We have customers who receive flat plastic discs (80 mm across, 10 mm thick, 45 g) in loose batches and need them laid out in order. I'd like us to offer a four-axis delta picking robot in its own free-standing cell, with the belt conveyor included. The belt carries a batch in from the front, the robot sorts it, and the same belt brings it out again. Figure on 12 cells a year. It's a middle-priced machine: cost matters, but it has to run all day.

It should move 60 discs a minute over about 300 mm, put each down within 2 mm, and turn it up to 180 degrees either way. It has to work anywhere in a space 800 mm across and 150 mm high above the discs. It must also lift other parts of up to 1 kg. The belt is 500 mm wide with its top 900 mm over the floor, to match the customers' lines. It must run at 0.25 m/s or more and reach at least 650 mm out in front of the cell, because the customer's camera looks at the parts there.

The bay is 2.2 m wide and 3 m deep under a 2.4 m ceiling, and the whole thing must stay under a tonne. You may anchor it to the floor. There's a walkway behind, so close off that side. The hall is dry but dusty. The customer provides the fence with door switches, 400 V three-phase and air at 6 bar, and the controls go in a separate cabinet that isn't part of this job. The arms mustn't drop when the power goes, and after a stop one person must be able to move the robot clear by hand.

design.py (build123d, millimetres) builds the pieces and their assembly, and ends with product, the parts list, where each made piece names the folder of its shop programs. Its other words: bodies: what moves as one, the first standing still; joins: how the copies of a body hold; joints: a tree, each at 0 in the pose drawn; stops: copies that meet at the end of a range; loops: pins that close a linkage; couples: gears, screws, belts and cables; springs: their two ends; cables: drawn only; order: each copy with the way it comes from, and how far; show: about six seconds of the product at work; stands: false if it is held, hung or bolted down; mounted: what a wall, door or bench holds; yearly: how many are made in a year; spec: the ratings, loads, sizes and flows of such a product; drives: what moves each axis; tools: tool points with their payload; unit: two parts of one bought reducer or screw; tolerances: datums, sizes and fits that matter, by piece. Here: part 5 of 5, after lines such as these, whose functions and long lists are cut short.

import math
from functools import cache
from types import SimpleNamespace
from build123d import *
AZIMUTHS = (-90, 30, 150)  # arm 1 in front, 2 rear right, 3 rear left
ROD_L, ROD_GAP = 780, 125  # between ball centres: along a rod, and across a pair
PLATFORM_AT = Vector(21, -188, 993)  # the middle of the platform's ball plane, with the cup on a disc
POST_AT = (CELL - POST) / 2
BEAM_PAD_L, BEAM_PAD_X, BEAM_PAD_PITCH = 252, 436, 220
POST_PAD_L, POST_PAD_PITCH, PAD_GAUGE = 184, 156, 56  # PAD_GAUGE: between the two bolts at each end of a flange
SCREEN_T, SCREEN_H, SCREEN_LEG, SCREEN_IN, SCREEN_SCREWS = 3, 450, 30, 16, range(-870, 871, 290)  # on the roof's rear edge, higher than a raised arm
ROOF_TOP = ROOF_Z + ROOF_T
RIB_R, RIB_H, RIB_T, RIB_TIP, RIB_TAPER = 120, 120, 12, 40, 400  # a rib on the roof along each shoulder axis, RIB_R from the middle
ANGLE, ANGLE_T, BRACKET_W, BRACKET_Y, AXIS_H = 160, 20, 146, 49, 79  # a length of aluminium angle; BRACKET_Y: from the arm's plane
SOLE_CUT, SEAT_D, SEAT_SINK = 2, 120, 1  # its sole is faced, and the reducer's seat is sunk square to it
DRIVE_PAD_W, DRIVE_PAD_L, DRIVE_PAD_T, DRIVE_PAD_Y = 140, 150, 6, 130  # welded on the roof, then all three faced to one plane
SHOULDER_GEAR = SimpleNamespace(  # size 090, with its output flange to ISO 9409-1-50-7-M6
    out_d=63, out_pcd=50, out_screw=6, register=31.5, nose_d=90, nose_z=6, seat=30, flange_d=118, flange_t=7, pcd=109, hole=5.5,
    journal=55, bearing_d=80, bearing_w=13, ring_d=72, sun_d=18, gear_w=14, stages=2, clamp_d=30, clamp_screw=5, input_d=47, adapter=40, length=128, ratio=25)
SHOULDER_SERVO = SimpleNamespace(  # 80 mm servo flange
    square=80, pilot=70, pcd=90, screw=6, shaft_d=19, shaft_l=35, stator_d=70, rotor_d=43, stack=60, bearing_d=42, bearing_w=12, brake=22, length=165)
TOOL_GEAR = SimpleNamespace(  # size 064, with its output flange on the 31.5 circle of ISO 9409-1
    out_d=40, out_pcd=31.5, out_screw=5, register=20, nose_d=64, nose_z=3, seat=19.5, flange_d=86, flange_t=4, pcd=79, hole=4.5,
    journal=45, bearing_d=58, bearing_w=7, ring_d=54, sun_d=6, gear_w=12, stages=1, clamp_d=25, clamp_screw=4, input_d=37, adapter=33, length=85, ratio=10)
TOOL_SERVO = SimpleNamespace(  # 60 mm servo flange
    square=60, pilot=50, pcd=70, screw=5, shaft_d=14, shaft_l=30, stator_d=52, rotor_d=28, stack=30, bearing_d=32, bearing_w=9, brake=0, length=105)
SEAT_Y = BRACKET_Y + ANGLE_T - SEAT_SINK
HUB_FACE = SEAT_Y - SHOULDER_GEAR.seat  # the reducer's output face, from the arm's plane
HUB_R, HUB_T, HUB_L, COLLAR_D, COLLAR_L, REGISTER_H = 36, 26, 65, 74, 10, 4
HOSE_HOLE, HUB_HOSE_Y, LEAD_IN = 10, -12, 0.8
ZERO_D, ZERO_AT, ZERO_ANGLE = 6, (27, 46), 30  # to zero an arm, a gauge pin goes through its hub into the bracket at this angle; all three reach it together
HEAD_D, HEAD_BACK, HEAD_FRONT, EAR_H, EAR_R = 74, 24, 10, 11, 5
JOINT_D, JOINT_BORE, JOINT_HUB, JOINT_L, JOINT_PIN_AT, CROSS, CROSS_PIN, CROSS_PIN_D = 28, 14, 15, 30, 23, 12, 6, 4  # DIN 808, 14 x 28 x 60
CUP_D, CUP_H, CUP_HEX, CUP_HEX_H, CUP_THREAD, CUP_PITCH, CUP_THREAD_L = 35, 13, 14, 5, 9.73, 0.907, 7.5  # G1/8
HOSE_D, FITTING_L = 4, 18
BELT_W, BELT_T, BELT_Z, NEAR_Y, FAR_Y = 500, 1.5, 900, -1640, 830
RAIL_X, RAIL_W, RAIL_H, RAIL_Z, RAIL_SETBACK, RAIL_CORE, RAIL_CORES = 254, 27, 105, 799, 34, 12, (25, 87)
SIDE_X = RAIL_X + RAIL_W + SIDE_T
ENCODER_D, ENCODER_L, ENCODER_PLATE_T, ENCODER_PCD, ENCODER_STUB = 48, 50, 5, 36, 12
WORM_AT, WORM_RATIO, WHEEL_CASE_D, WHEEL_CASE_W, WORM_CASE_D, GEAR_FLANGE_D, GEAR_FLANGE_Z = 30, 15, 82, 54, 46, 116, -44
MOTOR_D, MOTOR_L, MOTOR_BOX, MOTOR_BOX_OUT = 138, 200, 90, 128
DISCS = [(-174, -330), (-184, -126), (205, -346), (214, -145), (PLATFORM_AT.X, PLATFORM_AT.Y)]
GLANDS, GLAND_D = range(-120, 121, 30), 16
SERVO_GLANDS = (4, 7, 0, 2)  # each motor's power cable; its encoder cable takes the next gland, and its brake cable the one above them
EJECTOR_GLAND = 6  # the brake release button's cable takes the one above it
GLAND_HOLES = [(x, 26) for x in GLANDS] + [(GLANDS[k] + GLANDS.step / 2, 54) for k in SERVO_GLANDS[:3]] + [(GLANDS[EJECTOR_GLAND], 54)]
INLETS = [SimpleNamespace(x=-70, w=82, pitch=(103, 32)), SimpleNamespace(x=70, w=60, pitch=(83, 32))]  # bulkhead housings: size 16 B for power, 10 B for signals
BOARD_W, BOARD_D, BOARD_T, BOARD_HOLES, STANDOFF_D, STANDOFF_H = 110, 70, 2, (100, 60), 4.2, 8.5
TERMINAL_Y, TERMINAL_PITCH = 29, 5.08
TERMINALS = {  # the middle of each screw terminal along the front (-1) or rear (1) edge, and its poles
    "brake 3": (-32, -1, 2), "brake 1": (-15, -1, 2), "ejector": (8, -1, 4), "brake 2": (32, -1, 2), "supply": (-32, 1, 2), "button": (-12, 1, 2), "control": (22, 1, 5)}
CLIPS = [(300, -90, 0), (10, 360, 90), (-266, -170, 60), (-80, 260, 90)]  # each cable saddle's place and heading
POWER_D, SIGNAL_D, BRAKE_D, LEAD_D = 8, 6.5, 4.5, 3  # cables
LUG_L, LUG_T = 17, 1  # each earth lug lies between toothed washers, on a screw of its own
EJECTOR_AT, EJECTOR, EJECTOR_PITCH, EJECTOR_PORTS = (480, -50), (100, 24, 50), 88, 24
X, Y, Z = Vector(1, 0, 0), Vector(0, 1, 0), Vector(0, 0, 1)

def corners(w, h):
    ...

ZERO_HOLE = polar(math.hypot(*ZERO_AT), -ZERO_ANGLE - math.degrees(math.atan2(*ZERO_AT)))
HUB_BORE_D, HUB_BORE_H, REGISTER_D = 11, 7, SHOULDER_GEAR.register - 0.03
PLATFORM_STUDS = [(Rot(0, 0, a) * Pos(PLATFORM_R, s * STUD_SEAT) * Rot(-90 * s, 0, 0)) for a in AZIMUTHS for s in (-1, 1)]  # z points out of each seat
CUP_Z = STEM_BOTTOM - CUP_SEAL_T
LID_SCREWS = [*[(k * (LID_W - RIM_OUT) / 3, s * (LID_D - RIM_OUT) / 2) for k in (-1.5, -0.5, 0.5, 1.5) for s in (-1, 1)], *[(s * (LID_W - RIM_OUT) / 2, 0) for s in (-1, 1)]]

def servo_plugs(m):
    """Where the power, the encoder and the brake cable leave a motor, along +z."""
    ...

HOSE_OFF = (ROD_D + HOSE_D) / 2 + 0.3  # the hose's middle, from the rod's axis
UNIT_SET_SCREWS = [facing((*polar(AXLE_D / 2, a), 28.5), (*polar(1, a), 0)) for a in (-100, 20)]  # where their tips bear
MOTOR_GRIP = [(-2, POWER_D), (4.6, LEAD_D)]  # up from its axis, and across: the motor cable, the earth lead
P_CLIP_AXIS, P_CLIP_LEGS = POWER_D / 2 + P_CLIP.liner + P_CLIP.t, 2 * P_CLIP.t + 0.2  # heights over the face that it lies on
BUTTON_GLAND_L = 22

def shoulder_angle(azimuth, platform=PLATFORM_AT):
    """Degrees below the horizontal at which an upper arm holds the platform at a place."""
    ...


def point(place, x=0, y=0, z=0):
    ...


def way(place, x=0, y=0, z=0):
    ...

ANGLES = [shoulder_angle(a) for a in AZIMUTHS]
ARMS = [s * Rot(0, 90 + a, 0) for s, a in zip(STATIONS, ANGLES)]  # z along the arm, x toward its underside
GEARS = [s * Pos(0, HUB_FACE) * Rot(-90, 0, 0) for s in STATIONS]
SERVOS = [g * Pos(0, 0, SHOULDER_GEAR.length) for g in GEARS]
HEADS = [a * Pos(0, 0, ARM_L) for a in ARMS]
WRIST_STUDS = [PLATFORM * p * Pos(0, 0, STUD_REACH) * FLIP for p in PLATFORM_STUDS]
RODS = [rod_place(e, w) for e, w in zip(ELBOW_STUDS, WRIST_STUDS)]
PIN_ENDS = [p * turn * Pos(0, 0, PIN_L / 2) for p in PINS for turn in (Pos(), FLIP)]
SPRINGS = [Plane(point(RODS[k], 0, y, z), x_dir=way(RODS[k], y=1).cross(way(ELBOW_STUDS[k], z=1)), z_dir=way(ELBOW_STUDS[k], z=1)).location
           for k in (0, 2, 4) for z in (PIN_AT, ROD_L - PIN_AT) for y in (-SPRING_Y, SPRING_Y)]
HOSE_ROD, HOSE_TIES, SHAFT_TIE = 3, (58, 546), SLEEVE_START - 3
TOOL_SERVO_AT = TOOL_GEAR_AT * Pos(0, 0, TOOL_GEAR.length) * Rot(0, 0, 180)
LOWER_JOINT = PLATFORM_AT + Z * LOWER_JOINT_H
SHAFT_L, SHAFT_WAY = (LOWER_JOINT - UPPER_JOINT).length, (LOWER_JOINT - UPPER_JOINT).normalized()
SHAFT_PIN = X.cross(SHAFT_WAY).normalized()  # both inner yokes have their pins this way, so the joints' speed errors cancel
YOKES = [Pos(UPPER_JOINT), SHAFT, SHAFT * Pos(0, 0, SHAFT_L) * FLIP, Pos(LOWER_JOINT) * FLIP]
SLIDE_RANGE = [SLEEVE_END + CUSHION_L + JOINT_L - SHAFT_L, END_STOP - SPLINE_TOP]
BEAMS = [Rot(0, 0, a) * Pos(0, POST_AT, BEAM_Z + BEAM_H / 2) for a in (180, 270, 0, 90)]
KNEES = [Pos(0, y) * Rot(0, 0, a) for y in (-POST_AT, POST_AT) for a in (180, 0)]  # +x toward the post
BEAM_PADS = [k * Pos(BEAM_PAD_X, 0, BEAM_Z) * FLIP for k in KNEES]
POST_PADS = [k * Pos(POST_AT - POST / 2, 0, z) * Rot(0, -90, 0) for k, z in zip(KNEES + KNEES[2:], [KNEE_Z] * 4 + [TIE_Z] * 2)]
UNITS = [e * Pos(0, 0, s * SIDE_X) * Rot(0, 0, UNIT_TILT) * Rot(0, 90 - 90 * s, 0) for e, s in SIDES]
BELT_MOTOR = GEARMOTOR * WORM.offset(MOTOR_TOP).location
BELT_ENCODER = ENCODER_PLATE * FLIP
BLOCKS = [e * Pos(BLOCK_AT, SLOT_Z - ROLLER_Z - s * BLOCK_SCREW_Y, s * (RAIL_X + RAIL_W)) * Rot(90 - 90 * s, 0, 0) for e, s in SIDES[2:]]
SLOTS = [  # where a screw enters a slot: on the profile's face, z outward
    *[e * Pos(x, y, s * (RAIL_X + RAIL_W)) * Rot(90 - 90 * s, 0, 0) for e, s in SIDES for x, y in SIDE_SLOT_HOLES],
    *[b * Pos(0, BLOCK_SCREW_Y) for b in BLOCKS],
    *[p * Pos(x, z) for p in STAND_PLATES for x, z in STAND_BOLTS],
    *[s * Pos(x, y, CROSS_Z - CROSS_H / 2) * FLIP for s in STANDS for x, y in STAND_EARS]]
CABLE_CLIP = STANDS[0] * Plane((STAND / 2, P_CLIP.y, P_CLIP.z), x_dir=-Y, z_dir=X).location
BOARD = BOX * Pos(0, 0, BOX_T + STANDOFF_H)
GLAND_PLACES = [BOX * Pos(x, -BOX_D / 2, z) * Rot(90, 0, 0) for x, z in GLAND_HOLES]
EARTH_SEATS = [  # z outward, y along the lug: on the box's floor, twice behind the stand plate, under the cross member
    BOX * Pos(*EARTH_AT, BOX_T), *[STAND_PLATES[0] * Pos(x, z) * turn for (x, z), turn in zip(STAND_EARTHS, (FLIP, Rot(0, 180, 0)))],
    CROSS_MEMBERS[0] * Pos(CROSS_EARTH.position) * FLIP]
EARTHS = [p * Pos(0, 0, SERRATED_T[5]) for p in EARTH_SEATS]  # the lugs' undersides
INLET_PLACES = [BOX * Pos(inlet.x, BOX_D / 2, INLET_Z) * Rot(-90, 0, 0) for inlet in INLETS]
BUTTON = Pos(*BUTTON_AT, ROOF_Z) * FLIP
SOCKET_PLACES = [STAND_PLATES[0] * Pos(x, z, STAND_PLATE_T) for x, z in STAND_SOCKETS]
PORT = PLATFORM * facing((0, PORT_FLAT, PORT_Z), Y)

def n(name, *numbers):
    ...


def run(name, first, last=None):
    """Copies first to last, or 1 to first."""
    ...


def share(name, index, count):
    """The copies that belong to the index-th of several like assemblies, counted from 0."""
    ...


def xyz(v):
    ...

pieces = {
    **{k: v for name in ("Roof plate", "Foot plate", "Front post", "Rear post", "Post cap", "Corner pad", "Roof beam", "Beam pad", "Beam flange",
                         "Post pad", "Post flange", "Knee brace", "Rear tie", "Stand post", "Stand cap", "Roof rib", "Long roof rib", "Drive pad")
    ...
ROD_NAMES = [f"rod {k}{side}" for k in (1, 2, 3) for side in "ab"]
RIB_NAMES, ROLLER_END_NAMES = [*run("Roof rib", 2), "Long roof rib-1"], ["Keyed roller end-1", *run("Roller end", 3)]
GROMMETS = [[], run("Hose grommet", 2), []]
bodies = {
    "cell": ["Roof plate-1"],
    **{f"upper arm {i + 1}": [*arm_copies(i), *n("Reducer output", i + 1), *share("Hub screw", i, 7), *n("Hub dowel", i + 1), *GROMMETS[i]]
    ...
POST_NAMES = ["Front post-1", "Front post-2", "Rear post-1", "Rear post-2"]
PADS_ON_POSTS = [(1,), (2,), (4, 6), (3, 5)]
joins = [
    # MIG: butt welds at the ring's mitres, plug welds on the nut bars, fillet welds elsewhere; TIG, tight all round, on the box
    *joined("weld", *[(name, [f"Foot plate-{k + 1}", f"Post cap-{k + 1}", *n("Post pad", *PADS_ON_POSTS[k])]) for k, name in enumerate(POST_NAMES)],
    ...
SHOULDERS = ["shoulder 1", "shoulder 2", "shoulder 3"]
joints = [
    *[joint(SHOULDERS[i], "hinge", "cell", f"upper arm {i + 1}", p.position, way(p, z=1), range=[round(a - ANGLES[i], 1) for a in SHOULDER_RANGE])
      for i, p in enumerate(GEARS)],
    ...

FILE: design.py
# ---------------------------------------------------------------- order of assembly
# Medium thread lock goes on the ball studs, the axle's end screw and every screw of the arms, rods, shaft and platform; retaining compound on the dowels.
def put(copies, side=None, travel=40, **more):
    return {"put": [copies] if isinstance(copies, str) else copies, **({"from": xyz(side), "travel": travel} if side else {}), **more}


def each(copies, sides, travel=40):
    return [put(c, side, travel) for c, side in zip(copies, sides)]


def group(name, *steps):
    return {"group": name, "steps": list(steps)}


def axes(places):
    return [way(p, z=1) for p in places]


def gear_copies(name, i):
    return [*[f"{name} {part}-{i + 1}" for part in ("housing", "output", "input", "input bearing", "seal")], *share(f"{name} output bearing", i, 2)]


def servo_copies(name, i):
    return [*[f"{name} {part}-{i + 1}" for part in ("motor case", "motor stator", "motor rotor", "encoder", "motor cap")], *share(f"{name} motor bearing", i, 2)]


def frame_steps():
    for k, name in enumerate(POST_NAMES):
        yield group(f"post {k + 1}", put(name), put(f"Foot plate-{k + 1}", -Z), put(f"Post cap-{k + 1}", Z),
                    put(n("Post pad", *PADS_ON_POSTS[k]), way(POST_PADS[PADS_ON_POSTS[k][0] - 1], z=1)))
        yield put(f"@post {k + 1}", Z)
    for k, beam in enumerate(BEAMS, 1):
        yield group(f"beam {k}", put(f"Roof beam-{k}"), put(f"Nut bar-{k}", way(beam, x=1), 1600))
    yield group("roof ring", put("@beam 1"), *each(("@beam 2", "@beam 3", "@beam 4"), (X, Y, -X), 150), put(run("Corner pad", 4) + run("Beam pad", 4), -Z))
    yield put("@roof ring", Z, 100)
    yield from (put(share("Corner screw", k, 2), -Z, 30) for k in range(8))
    for k in range(4):
        yield group(f"brace {k + 1}", put(f"Knee brace-{k + 1}"), put(f"Beam flange-{k + 1}", Z), put(f"Post flange-{k + 1}", way(KNEES[k], x=1)))
        yield put(f"@brace {k + 1}", -Y, 150)
    yield group("tie", put("Rear tie-1"), *each(n("Post flange", 5, 6), (-X, X)))
    yield put("@tie", -Y, 150)
    for k, at in enumerate(point(p, x, y) for p in BEAM_PADS for x, y in corners(BEAM_PAD_PITCH, PAD_GAUGE)):
        yield put(f"Frame bolt-{k + 1}", path=[[0, 0, -20.2], [0, math.copysign(100, at.Y - math.copysign(POST_AT, at.Y)), 0]])
    for k, pad in enumerate(POST_PADS, len(BEAM_PADS)):
        yield put(share("Frame bolt", k, 4), way(pad, z=1), 22)
    yield group("roof", put("Roof plate-1"), *each(RIB_NAMES, 3 * [Z], RIB_H + 10), put(run("Drive pad", 3), Z))
    yield from (put("@roof", Z), put(run("Roof washer", 12), Z), put(run("Roof bolt", 12), Z), put("Back panel-1", Y), put(run("Panel screw", 10), Y),
                put("Rear screen-1", Z), put(run("Screen screw", len(SCREEN_SCREWS)), Z, 15))


def shoulder_steps(i):
    k, t, along = i + 1, way(GEARS[i], z=1), way(ARMS[i], z=1)
    yield group(f"upper arm {k}", put(f"Arm hub-{k}"), put(f"Hub dowel-{k}", t, 20), put(f"Upper arm tube-{k}", along), put(f"Elbow head-{k}", along),
                put(share("Arm pin", i, 2), way(ARMS[i], x=-1), 10), *each(share("Ball stud", i, 2), (-t, t), 25), *each(GROMMETS[i], (-along, along), 10))
    yield group(f"drive {k}", put(f"Drive bracket-{k}"), put(share("Stop pin", i, 2), -t), put(share("Stop buffer", i, 2), -t),
                put([*gear_copies("Reducer", i), f"Reducer first stage-{k}"], t), put(share("Reducer screw", i, 8), t, 120),
                put([*servo_copies("Shoulder", i), f"Shoulder brake-{k}"], t, 50), put(share("Motor screw", i, 4), t, 25), put(f"Clamp screw-{k}", Z, 60),
                put(f"@upper arm {k}", -t), put(share("Hub screw", i, 7), -t))
    yield from (put(f"@drive {k}", Z, 450), put(share("Bracket washer", i, 4), -Z), put(share("Bracket bolt", i, 4), -Z, 45), put(share("Bracket dowel", i, 2), -Z))


def fourth_axis_steps():
    down = SHAFT_WAY
    yield from (put(gear_copies("Tool gearhead", 0), Z), put(run("Gearhead screw", 4), -Z, 30), put(run("Gearhead nut", 4), Z, 10),
                put(servo_copies("Tool", 0), Z), put(run("Tool motor screw", 4), Z, 25), put("Tool clamp screw-1", -Y, 50),
                group("flange", put("Drive flange-1"), put("Flange dowel-1", Z, 15)),
                put("@flange", -Z), put(run("Flange screw", 4), -Z), put("Coupling-1", -Z), put(run("Coupling screw", 4), -Z, 20))
    yield group("shaft", put(["Spline shaft-1", "Spline nut-1"]), *each(("Support washer-2", "Shaft buffer ring-1", "Support washer-1"), 3 * [-down], 150),
                put("Sleeve-1", -down, 300), put("Grease nipple-1", SHAFT_PIN, 10), put("Shaft buffer-1", down, 250),
                put("Guide disc-1", -down), put("Guide washer-1", -down), put("Guide screw-1", -down, 25), put("Outer tube-1", -down, 200),
                put("Tube plug-1", -down), put(run("Shaft pin", 3), SHAFT_PIN, 10),
                put(["Joint yoke-1", "Joint cross-1", "Joint yoke-2"], -down), put(["Joint yoke-3", "Joint cross-2", "Joint yoke-4"], down),
                *each(n("Cross pin", 2, 3), [way(p, y=1) for p in YOKES[1:3]]))
    yield from (put("@shaft", -Z, 20), put("Cross pin-1", Y))
    yield group("spindle", put("Spindle-1"), put(["Locating bearing outer ring-1", "Locating bearing inner ring-1"], Z), put("Shaft circlip-1", Z))
    yield group("platform", put("Spindle housing-1"), put("Rotary seal-1", Z, 25), put("Rotary seal-2", -Z, 15), put("@spindle", Z, 70), put("Bore circlip-1", Z),
                put(["Spindle bearing outer ring-1", "Spindle bearing inner ring-1"], -Z), put("Platform-1", Z), put(run("Housing screw", 3), Z, 25),
                *each(run("Ball stud", 7, 12), axes(PLATFORM_STUDS), 20),
                put("Hose fitting-1", Y, 10), put("Stem seal-1", -Z, 10), put("Tool stem-1", -Z), put("Stem screw with thread lock-1", X, 10),
                put("Cup sealing ring-1", -Z, 10), put(["Suction cup nipple-1", "Suction cup-1"], -Z, 15))
    yield from (put("@platform", -Z, 20), put("Cross pin-4", Y))


def forearm_steps():
    for k, name in enumerate(ROD_NAMES):
        along, out, ends = way(RODS[k], z=1), way(RODS[k], x=1), axes(PIN_ENDS[4 * k:4 * k + 4])
        yield group(name, put(f"Forearm tube-{k + 1}"), *each(share("Socket", k, 2), (-along, along), 30), put(share("Socket liner", k, 2), -out, 10),
                    put(share("Spring pin", k, 2), ends[0]),
                    *[step for piece in ("Spring bush", "Bush washer", "Bush screw") for step in each(share(piece, k, 4), ends, 15)])
        yield put(f"@{name}", path=[xyz(out * 8), xyz(way(RODS[k], y=100 if k % 2 else -100))])
    yield put(run("Spring", 12), in_place="opened")  # stretched by hand and hooked over their bushes
    yield put(run("Cable tie", 4) + run("Hose tie", 2), in_place="tied")


def earth_steps(k):
    out = way(EARTH_SEATS[k - 1], z=1)
    return each((f"Toothed lock washer-{k}", f"Earth lug-{k}", f"Toothed lock washer-{k + len(EARTHS)}", f"Earth screw-{k}"), 4 * [out], 100)


def conveyor_steps():
    for k, out in enumerate((-Y, Y)):
        yield group(f"stand {k + 1}", put(f"Stand post-{k + 1}"), put(f"Foot plate-{k + 5}", -Z), put(f"Stand cap-{k + 1}", Z), put(f"Stand plate-{k + 1}", out))
        yield put(f"@stand {k + 1}", Z)
        yield group(f"cross member {k + 1}", put(f"Cross member-{k + 1}"), put(share("Slot nut", 5 + k, 2) + share("Slot nut", 7 + k, 2), X, 350))
        yield put(f"@cross member {k + 1}", Z)
        for pair, side in ((k, out), (2 + k, -Z)):
            yield from (put(share("Frame lock washer", 4 + pair, 2), side, 10), put(share("Stand screw", pair, 2), side, 25))
    for k, out in enumerate((-X, X)):
        nuts = [j + 1 for j, p in enumerate(SLOTS[:10]) if p.position.dot(out) > 0]
        yield group(f"rail {k + 1}", put(f"Rail-{k + 1}"), put(n("Slot nut", *nuts[:2]), -Y, 150), put(n("Slot nut", *nuts[2:]), Y, 200))
        yield from (put(f"@rail {k + 1}", out), put(share("Frame lock washer", k, 4), out, 10), put(share("Cross member screw", k, 4), out, 55))
    yield group("bed", put("Slider bed-1"), put(run("Bed nut", 4), X, 10), put(run("Bed nut", 5, 8), -X, 10))
    yield put("@bed", Z, 45)
    for k, out in enumerate((-X, X)):
        yield from (put(share("Toothed lock washer", 2 + k, 4), out, 10), put(share("Bed screw", k, 4), out))
    yield group("keyed axle", put("Drive axle-1"), put("Roller key-1", Z, 10))
    for k, axle in enumerate(("@keyed axle", "Idler axle-1")):
        yield group(f"roller {k + 1}", put(f"Roller tube-{k + 1}"), *each(ROLLER_END_NAMES[2 * k:2 * k + 2], (X, -X)), put(axle, X, 650))
    for j, out in enumerate(axes(UNITS)):
        if j % 2:
            yield put(f"@roller {j // 2 + 1}", out, 150)
        yield from (put(f"Side plate-{j + 1}", out, 150), put(share("Side plate screw", j, 2), out, 25),
                    put([f"Bearing unit housing-{j + 1}", f"Bearing unit inner ring-{j + 1}"], out, 150),
                    put(share("Bearing washer", j, 2), out, 10), put(share("Bearing bolt", j, 2), out, 30))
    yield from each(run("Bearing set screw", 8), axes([u * p for u in UNITS for p in UNIT_SET_SCREWS]), 8)
    yield put("Belt-1", in_place="wound")  # threaded in open, spliced on the conveyor and stretched 0.2 % by the jack screws
    for k, block in enumerate(BLOCKS):
        yield from (put(f"Adjuster block-{k + 1}", way(block, z=1)), put(f"Block screw-{k + 1}", way(block, z=1)),
                    put(f"Jack nut-{k + 1}", way(block, x=1), 10), put(f"Jack screw-{k + 1}", way(block, x=1), 55))
    yield group("torque arm", put("Torque arm-1"), put("Torque bush-1", X, 20))
    yield group("gearmotor", put(["Worm gearbox-1", "Worm wheel-1", "Belt motor-1", "Belt motor rotor-1"]), put("@torque arm", -X), put(run("Torque arm screw", 4), -X, 20))
    yield from (put("Key-1", Z, 10), put("Gearbox pillar-1", X, 10), put("@gearmotor", X, 100), put("Axle end disc-1", X, 10), put("Axle screw-1", X, 15),
                put("Gearbox washer-1", X, 10), put("Gearbox screw-1", X, 80), put("Gearbox cover-1", X, 15), put(run("Cover screw", 4), X, 20))
    yield group("encoder", put("Encoder plate-1"), put(["Belt encoder-1", "Belt encoder shaft-1"], -X), put(run("Encoder screw", 3), X, 15),
                put("Encoder coupling-1", X, 15), put("Encoder set screw-1", Z, 10))
    yield from (put(run("Encoder pillar", 2), -X, 10), put("@encoder", -X, 50), put(run("Pillar screw", 2), -X, 105), put("Encoder set screw-2", Z, 8),
                put(["Encoder socket-1", "Motor socket-1"], -Y, 20), put(["Socket cord grip-1", "Motor cord grip-1"], Y, 120),
                *[step for k in (2, 3, 4) for step in earth_steps(k)],
                put(["P-clip band-1", "P-clip liner-1"], X, 20), put("Toothed lock washer-17", X, 10), put("P-clip screw-1", X, 10))


def box_steps():
    lid = len(LID_SCREWS)
    yield group("box shell", put("Box tray-1"), *each(run("Box end", 2), (-X, X)), put("Box rim-1", Z))
    yield group("box", put("@box shell"), put(run("Standoff", 4), -Z, 15), put(run("Lid standoff", lid), -Z, 6), put(run("Connector nut", 8), -Y, 10),
                put("Lid gasket-1", Z, 10), put(run("Cable gland", len(GLAND_HOLES)), -Y, 15),
                put(run("Lock nut", len(GLAND_HOLES)), Y, 15), put(["Power connector-1", "Signal connector-1"], Y, 25), put(run("Connector screw", 8), Y, 15),
                put("Brake board-1", Z, 80), put(run("Board screw", 4), Z, 15))
    yield from (put("@box", Z), put(run("Box screw", 4), Z, 15), *earth_steps(1))
    yield group("lid", put("Box lid-1"), put("Lid window-1", -Z))
    yield from (put("@lid", Z, 100), put(run("Lid lock washer", lid), Z, 15), put(run("Lid screw", lid), Z, 15),
                put("Brake release button-1", -Z, 30), put(run("Button box screw", 2), -Z, 15), put("Vacuum ejector-1", Z), put(run("Ejector screw", 2), Z, 20),
                put(run("Cable clip", len(CLIPS)), Z), put(run("Clip screw", len(CLIPS)), Z, 15))


order = [*frame_steps(), *[step for i in range(3) for step in shoulder_steps(i)], *fourth_axis_steps(), *forearm_steps(), *box_steps(),
         group("conveyor", *conveyor_steps()), put("@conveyor", -Y, 2000), *[put(disc, -Y, 80) for disc in n("Disc", 5, 2, 4, 1, 3)]]


# ---------------------------------------------------------------- cables and hose
def laid(points, radius, body="cell"):
    """A way through corner points, each corner rounded: where it starts, where each bend begins and ends, and where it ends."""
    points = [Vector(p) for p in points]
    heads = [(b - a).normalized() for a, b in zip(points, points[1:])]
    stops = [(points[0], heads[0])]
    for corner, before, after in zip(points[1:], heads, heads[1:]):
        setback = radius * math.tan(math.radians(before.get_angle(after)) / 2)
        stops += [(corner - before * setback, before), (corner + after * setback, after)]
    return [[body, xyz(p), xyz(d)] for p, d in (*stops, (points[-1], heads[-1]))]


def cable(d, finish, points):
    return {"d": d, "finish": finish, "through": laid(points, 3.3 * d)}


def on_roof(lift, *points):
    return [Vector(x, y, ROOF_TOP + POWER_D / 2 + 0.5 + lift) for x, y in points]


def by_rib(arm, out, along):
    """A point of the roof, so far outside an arm's rib and so far along it."""
    return tuple((Rot(0, 0, AZIMUTHS[arm]) * Pos(RIB_R + out, along)).position)[:2]


def contact(inlet, pole):
    """Behind one of a base connector's five groups of contacts."""
    return INLET_PLACES[inlet].position + X * (INLETS[inlet].w - 22) / 4 * (pole - 2)


def to_inlet(gland, inlet, pole):
    """From the roof up into a gland, and across the box to a base connector; signals cross above the power."""
    g, c, level = GLAND_PLACES[gland].position, contact(inlet, pole), ROOF_TOP + (45, 62)[inlet]
    return [g - Y * 45, g + Y * 26, Vector(g.X, g.Y + 62, level), Vector(c.X, c.Y - 66, level), c - Y * 32, c - Y * 15]


def terminal(name, out=0):
    """A point at the mouth of a terminal, or so far in front of it."""
    x, side, _ = TERMINALS[name]
    return point(BOARD, x, side * (TERMINAL_Y + out), BOARD_T + 4)


def servo_ways(k):
    """The ways of the power (0), encoder (1) or brake (2) cables over the roof: shoulders 1, 2 and 3, then the tool. A brake cable lies on the two others."""
    lane, lift = (k, 0) if k < 2 else (0.5, 6)
    one, two, three = (point(servo, *servo_plugs(SHOULDER_SERVO)[k]) for servo in SERVOS)
    tool, s, reach = point(TOOL_SERVO_AT, *servo_plugs(TOOL_SERVO)[(1 - k) % 2]), 10 * lane, 45 + 20 * lane
    x1, x2, x3, x4 = (GLANDS[gland] + GLANDS.step * lane for gland in SERVO_GLANDS)
    return [
        [one, one + X * reach, *on_roof(lift, (376 + s, -175), (376 + s, s - 95), by_rib(1, 20 + 0.9 * s, 0.5 * s - 190), by_rib(1, 20 + 0.9 * s, 225 - s),
                                        (5 + s, 320), (5 + s, 410), (x1, 490))],
        [two, two + way(SERVOS[1], z=30), Vector(x2, 505, two.Z - 60)],
        [three, three + way(SERVOS[2], z=reach), *on_roof(lift, by_rib(2, 30 - s, 356 + s), by_rib(2, 30 - s, -70), (s - 85, 215), (s - 85, 425), (x3, 490))],
        [tool, tool + Z * 45, tool + Vector(0, 62, 45), *on_roof(lift, (s - 33, 100), (s - 63, 215), (s - 63, 425), (x4, 490))]]


def control_way(lift):
    """The way of the ejector's cable along the second rib; the brake release button's lies on it."""
    return on_roof(lift, (370, -56), by_rib(1, 37.5, -155), by_rib(1, 37.5, 225), (45, 360), (GLANDS[EJECTOR_GLAND], 430), (GLANDS[EJECTOR_GLAND], 490))


def to_terminal(gland, name):
    return [*[GLAND_PLACES[gland].position + Y * y for y in (-45, 20)], terminal(name, 19), terminal(name)]


def hose():
    """Onto the second shoulder's axis, through the upper arm, round the elbow and down the rear rod."""
    arm, head, rod, name = ARMS[1], HEADS[1], RODS[HOSE_ROD], ROD_NAMES[HOSE_ROD]
    source, t = Vector(EJECTOR_AT[0] - EJECTOR_PORTS, EJECTOR_AT[1], ROOF_TOP + EJECTOR[2] + 14), way(GEARS[1], z=1)
    return {"d": HOSE_D, "finish": "clear", "through": [
        *laid([source, source + Z * 45, GEARS[1].position - t * 190, GEARS[1].position - t * 140], 15),
        *laid([point(arm, 0, -50, 0), point(arm, 0, HUB_HOSE_Y, 0), point(arm, 0, HUB_HOSE_Y, 100), point(head, z=-80), point(head, z=HEAD_FRONT + 5)],
              20, "upper arm 2"),
        ["upper arm 2", xyz(point(head, 0, 25, HEAD_FRONT + 30)), xyz(way(head, y=1))],
        *[[name, xyz(point(rod, x, 0, z)), xyz(way(rod, z=1))] for x, z in ((HOSE_OFF + 10, 0), (HOSE_OFF, HOSE_TIES[0]), (HOSE_OFF, HOSE_TIES[1] + 5))],
        ["platform", xyz(point(PORT, z=FITTING_L + 60)), xyz(-Y)], ["platform", xyz(point(PORT, z=FITTING_L - 12)), xyz(-Y)]]}


EJECTOR_PLUG, BUTTON_GLAND = Vector(*EJECTOR_AT, ROOF_TOP + EJECTOR[2] + 14), point(BUTTON, z=-BUTTON_GLAND_L)
MOTOR_GLAND, ENCODER_PLUG = point(BELT_MOTOR, MOTOR_BOX_OUT - 25, 0, -39 - MOTOR_BOX), point(BELT_ENCODER, ENCODER_D / 2 + 12, 0, ENCODER_L - 12)
ENCODER_SOCKET = point(SOCKET_PLACES[0], z=-14)
MOTOR_SOCKET, EARTH_PIN = (point(SOCKET_PLACES[1], 0, up, -14) for up, _ in MOTOR_GRIP)
LUG_ENDS, CLIPPED = [point(p, 0, LUG_L, 2.5) for p in EARTHS], point(CABLE_CLIP, z=P_CLIP_AXIS)
BEHIND, UNDER_RAIL = NEAR_Y + 200, RAIL_Z - 8
cables = [
    *[cable(d, finish, points + to_inlet(gland + k, k, pole))
      for k, (d, finish) in enumerate(((POWER_D, "orange plastic"), (SIGNAL_D, "green plastic")))
      for points, gland, pole in zip(servo_ways(k), SERVO_GLANDS, (3, 4, 1, 2))],
    *[cable(BRAKE_D, "grey plastic", points + to_terminal(len(GLANDS) + k, f"brake {k + 1}")) for k, points in enumerate(servo_ways(2)[:3])],
    cable(LEAD_D, "green-yellow plastic", [LUG_ENDS[0], point(EARTHS[0], 0, LUG_L + 8, 8), point(EARTHS[0], 0, LUG_L - 4, 40),
                                           *[INLET_PLACES[0].position + Vector(-34, y, 10) for y in (-30, -15)]]),
    cable(5, "black rubber", [EJECTOR_PLUG, EJECTOR_PLUG + Z * 30, EJECTOR_PLUG + Vector(-15, -38, 30), *on_roof(0, (425, -80)), *control_way(0),
                              *to_terminal(EJECTOR_GLAND, "ejector")]),
    *[cable(LEAD_D, "grey plastic", [terminal(name), terminal(name, 16), *[contact(k, 0) + Y * y for y in (-26, -15)]]) for k, name in enumerate(("supply", "control"))],
    cable(BRAKE_D, "red plastic", [BUTTON_GLAND, BUTTON_GLAND + Z * 30, *on_roof(0, (465, -500), (405, -220), (405, -100)), *control_way(5),
                                   *[GLAND_PLACES[-1].position + Y * y for y in (-45, 20)], point(BOARD, 64, -30, 22), point(BOARD, 64, 58, 22),
                                   terminal("button", 29), terminal("button")]),
    cable(POWER_D, "black rubber", [MOTOR_GLAND, (MOTOR_GLAND.X, MOTOR_GLAND.Y, CLIPPED.Z - 50), CLIPPED - Z * 50, CLIPPED + Z * 30,
                                    (MOTOR_SOCKET.X, CLIPPED.Y, MOTOR_SOCKET.Z), MOTOR_SOCKET]),
    cable(LEAD_D, "green-yellow plastic", [EARTH_PIN, EARTH_PIN + Y * 45, (EARTH_PIN.X, EARTH_PIN.Y + 45, LUG_ENDS[1].Z - 12), LUG_ENDS[1] - Z * 12, LUG_ENDS[1]]),
    cable(LEAD_D, "green-yellow plastic", [LUG_ENDS[2], (LUG_ENDS[2].X, LUG_ENDS[2].Y, LUG_ENDS[3].Z), LUG_ENDS[3]]),
    cable(5, "black rubber", [ENCODER_PLUG, ENCODER_PLUG + Y * 40, (-SIDE_X - 25, BEHIND - 70, ENCODER_PLUG.Z),
                              (-SIDE_X - 5, BEHIND, UNDER_RAIL), (ENCODER_SOCKET.X, BEHIND, UNDER_RAIL),
                              (ENCODER_SOCKET.X, BEHIND, ENCODER_SOCKET.Z), ENCODER_SOCKET]),
    hose()]


# ---------------------------------------------------------------- at work
LIFT, DROP_Y = 110, 230


def go(x, y, lift, seconds, **more):
    """The shoulder angles that bring the cup over a point of the belt."""
    at = Vector(x, y, PLATFORM_AT.Z + lift)
    return {"move": {**{name: round(shoulder_angle(a, at) - now, 2) for name, a, now in zip(SHOULDERS, AZIMUTHS, ANGLES)}, **more}, "seconds": seconds}


def dip(x, y, tool, belt):
    return [go(x, y, LIFT, 0.7, tool=tool, belt=belt), go(x, y, 0, 0.3), go(x, y, LIFT, 0.3)]


show = [go(*DISCS[4], LIFT, 0.4), *dip(-150, DROP_Y, 150, 180), *dip(*DISCS[3], -90, 360), *dip(150, DROP_Y, 90, 540),
        *dip(*DISCS[1], -120, 720), *dip(*DISCS[4], 0, 900)[:2]]

product = {
    "name": "Delta picking robot in a cell, with belt conveyor",
    "yearly": 12,
    "pieces": pieces,
    "bodies": bodies,
    "joins": joins,
    "joints": joints,
    "stops": [{"joint": "telescope", "at": round(at, 2), "between": pair}
              for at, pair in zip(SLIDE_RANGE, (["Joint yoke-3", "Shaft buffer-1"], ["Guide disc-1", "Support washer-1"]))],
    "loops": [*[{"between": ["platform", ROD_NAMES[k]], "type": "ball", "at": xyz(WRIST_STUDS[k].position), "axis": xyz(way(WRIST_STUDS[k], z=1))} for k in range(1, 6)],
              # the lower cross's two trunnions in the spindle's yoke
              *[{"between": ["lower cross", "spindle"], "at": xyz(LOWER_JOINT + X * s * (JOINT_D / 2 - 2.5)), "axis": xyz(X)} for s in (-1, 1)]],
    "couples": [
        *[{"follows": f"first stage {k}", "drive": f"shoulder {k}", "ratio": 5, "between": [f"Reducer first stage-{k}", f"Reducer output-{k}"], "unit": True}
          for k in (1, 2, 3)],
        *[{"follows": f"rotor {k}", "drive": f"first stage {k}", "ratio": 5, "between": [f"Reducer input-{k}", f"Reducer first stage-{k}"], "unit": True}
          for k in (1, 2, 3)],
        {"follows": "tool rotor", "drive": "tool", "ratio": TOOL_GEAR.ratio, "between": ["Tool gearhead input-1", "Tool gearhead output-1"], "unit": True},
        {"follows": "belt rotor", "drive": "belt", "ratio": WORM_RATIO, "between": ["Belt motor rotor-1", "Worm wheel-1"], "unit": True},
        {"follows": "idler", "drive": "belt", "between": ["Roller tube-2", "Roller tube-1"], "belt": "Belt-1"}],
    "springs": [{"copy": f"Spring-{k + 1}", "from": [ROD_NAMES[k // 4 * 2], xyz(p.position)], "to": [ROD_NAMES[k // 4 * 2 + 1], xyz(point(p, z=ROD_GAP))]}
                for k, p in enumerate(SPRINGS)],
    "drives": [
        *[{"joint": f"shoulder {k}", "by": [f"Shoulder motor stator-{k}", f"Shoulder motor rotor-{k}"], "rated": 75, "peak": 190, "speed": 720, "brake": True}
          for k in (1, 2, 3)],
        {"joint": "tool", "by": ["Tool motor stator-1", "Tool motor rotor-1"], "rated": 6, "peak": 18, "speed": 1800},
        {"joint": "belt", "by": ["Belt motor-1", "Belt motor rotor-1"], "rated": 15, "peak": 30, "speed": 548}],
    "tools": [{"on": "Suction cup-1", "at": xyz(PLATFORM_AT + Z * (CUP_Z - CUP_HEX_H - CUP_H)), "payload_kg": 1}],

    # The controller keeps the cup in a cylinder 800 across and 150 high over the discs, in jogging too, and so keeps the shaft between 480 and 746 long.
    # It brakes every move to rest inside that cylinder. Past it, 18 mm of stroke are spare at the top and 25 at the lower rim, and then the shaft's buffers meet, at 462 and 771.
    # The shoulders' ranges are each arm's own, which the three can't run together; their buffers catch an arm whose rods have jumped off or are taken off.
    # The 35 mm cup takes the discs at full speed; the rated 1 kg it takes at 3 m/s2, and a larger cup on the same G1/8 port takes it faster.
    # The cup is round, so the fourth axis needs no zero. The line's camera, upstream of the cell, finds the discs; the belt's encoder follows them from there.
    "tolerances": {
        "Arm hub": {"general": "ISO 2768-mK", "datums": [[HUB_R - 3, HUB_FACE, HUB_L - COLLAR_L - 3], [REGISTER_D / 2, HUB_FACE + 1, 0]],
                    "features": [{"at": [0, HUB_FACE - 6, SHOULDER_GEAR.out_pcd / 2], "size": "H7", "position": 0.03},
                                 {"at": [ZERO_AT[0], HUB_FACE - 6, ZERO_AT[1]], "size": "H7", "position": 0.03}]},
        "Drive bracket": {"general": "ISO 2768-mK", "datums": [[0, DRIVE_PAD_Y, -AXIS_H], [SEAT_D / 2 - 10, SEAT_Y, 10]],
                          "features": [{"at": [0, SEAT_Y - 10, 0], "d": SHOULDER_GEAR.nose_d, "size": "H7", "position": 0.05},
                                       {"at": [SEAT_D / 2 - 10, SEAT_Y, 10], "place": 0.03},
                                       {"at": [ZERO_HOLE[0], BRACKET_Y + 6, ZERO_HOLE[1]], "size": "H7", "position": 0.05}]},
        "Drive pad": {"general": "ISO 2768-mK", "datums": [[0, DRIVE_PAD_Y, 0]], "features": [{"at": [0, DRIVE_PAD_Y, DRIVE_PAD_T], "place": 0.03}]},
        "together": [["Roof plate", "Drive bracket"], ["Roof plate", "Drive pad"], ["Drive pad", "Drive bracket"]]},
    "stands": False,
    "mounted": run("Foot plate", 6),  # each on four M12 floor anchors, which come with the site
    # The isolator, breakers, transformer, drives, inverter, safety relay and supplies stand in a cabinet of their own, on 400 V.
    # Its stop buttons, and the door switches of the line's fence round the open cell, give a stop of category 1 (EN 60204-1):
    # the drives brake the arms along their path at peak torque, and then the relay takes the torque off and drops the brakes.
    # 230 V three-phase from three servo drives, 5 A each (15 A peak): power connector, 4 x 1.5 mm2 orange cables, shoulder motors.
    # 230 V three-phase from the fourth servo drive, 1.6 A (4.8 A peak): power connector, orange cable, tool motor.
    # Earth: a core of each orange cable to its motor, and a green-yellow wire from the power connector to the lug whose screw goes through the box's floor into the roof.
    # Toothed washers bond the lid to the box. The box is welded tight, and its lid closes on foam: IP54.
    # 5 V from each drive's encoder port, 0.2 A: signal connector, shielded green cables, the four absolute encoders.
    # 24 V from the cabinet's supply, or from its battery when the mains are off, 2 A: power connector, the board's fuse; it feeds the vacuum switch and, by the red cable, the brake release button.
    # That button lifts the three brakes while it is held, after a stop too, so that one hand can press it and the other lead the platform clear.
    # 24 V from each drive's brake relay, 0.4 A: signal connector, a diode on the board, the grey cable, the brake; the board clamps each coil at 38 V, so it closes fast.
    # 24 V from a controller output, 0.1 A: signal connector, the board, the black cable, the ejector's valve; the vacuum switch answers through the same cable.
    # 400 V three-phase from the inverter, 0.6 A, and earth: the S-coded motor socket on the stand, belt motor.
    # That socket's earth pin also has a green-yellow wire to the stand's earth screw; a strap goes on to the cross member, and toothed washers bond the rails and the bed.
    # 24 V from the controller's counter input, 0.06 A: the A-coded encoder socket, belt encoder. No plug fits another's socket.
    # Air at 6 bar plugs into the ejector; the clear hose takes its vacuum to the rotary feed and the cup.
    "cables": cables,
    "order": order,
    "show": show,
    "spec": {
        "grams": 900000,
        "volts": 400, "watts": 3400,
        "mates": [["Tool stem-1", "G1/8"]],
        "flows": [{"of": "air", "bar": 0.6, "in": xyz(PLATFORM_AT + Z * (CUP_Z - 9)), "out": xyz(point(PORT, z=2)), "bore": 2}]},  # 0.6 bar below ambient
}
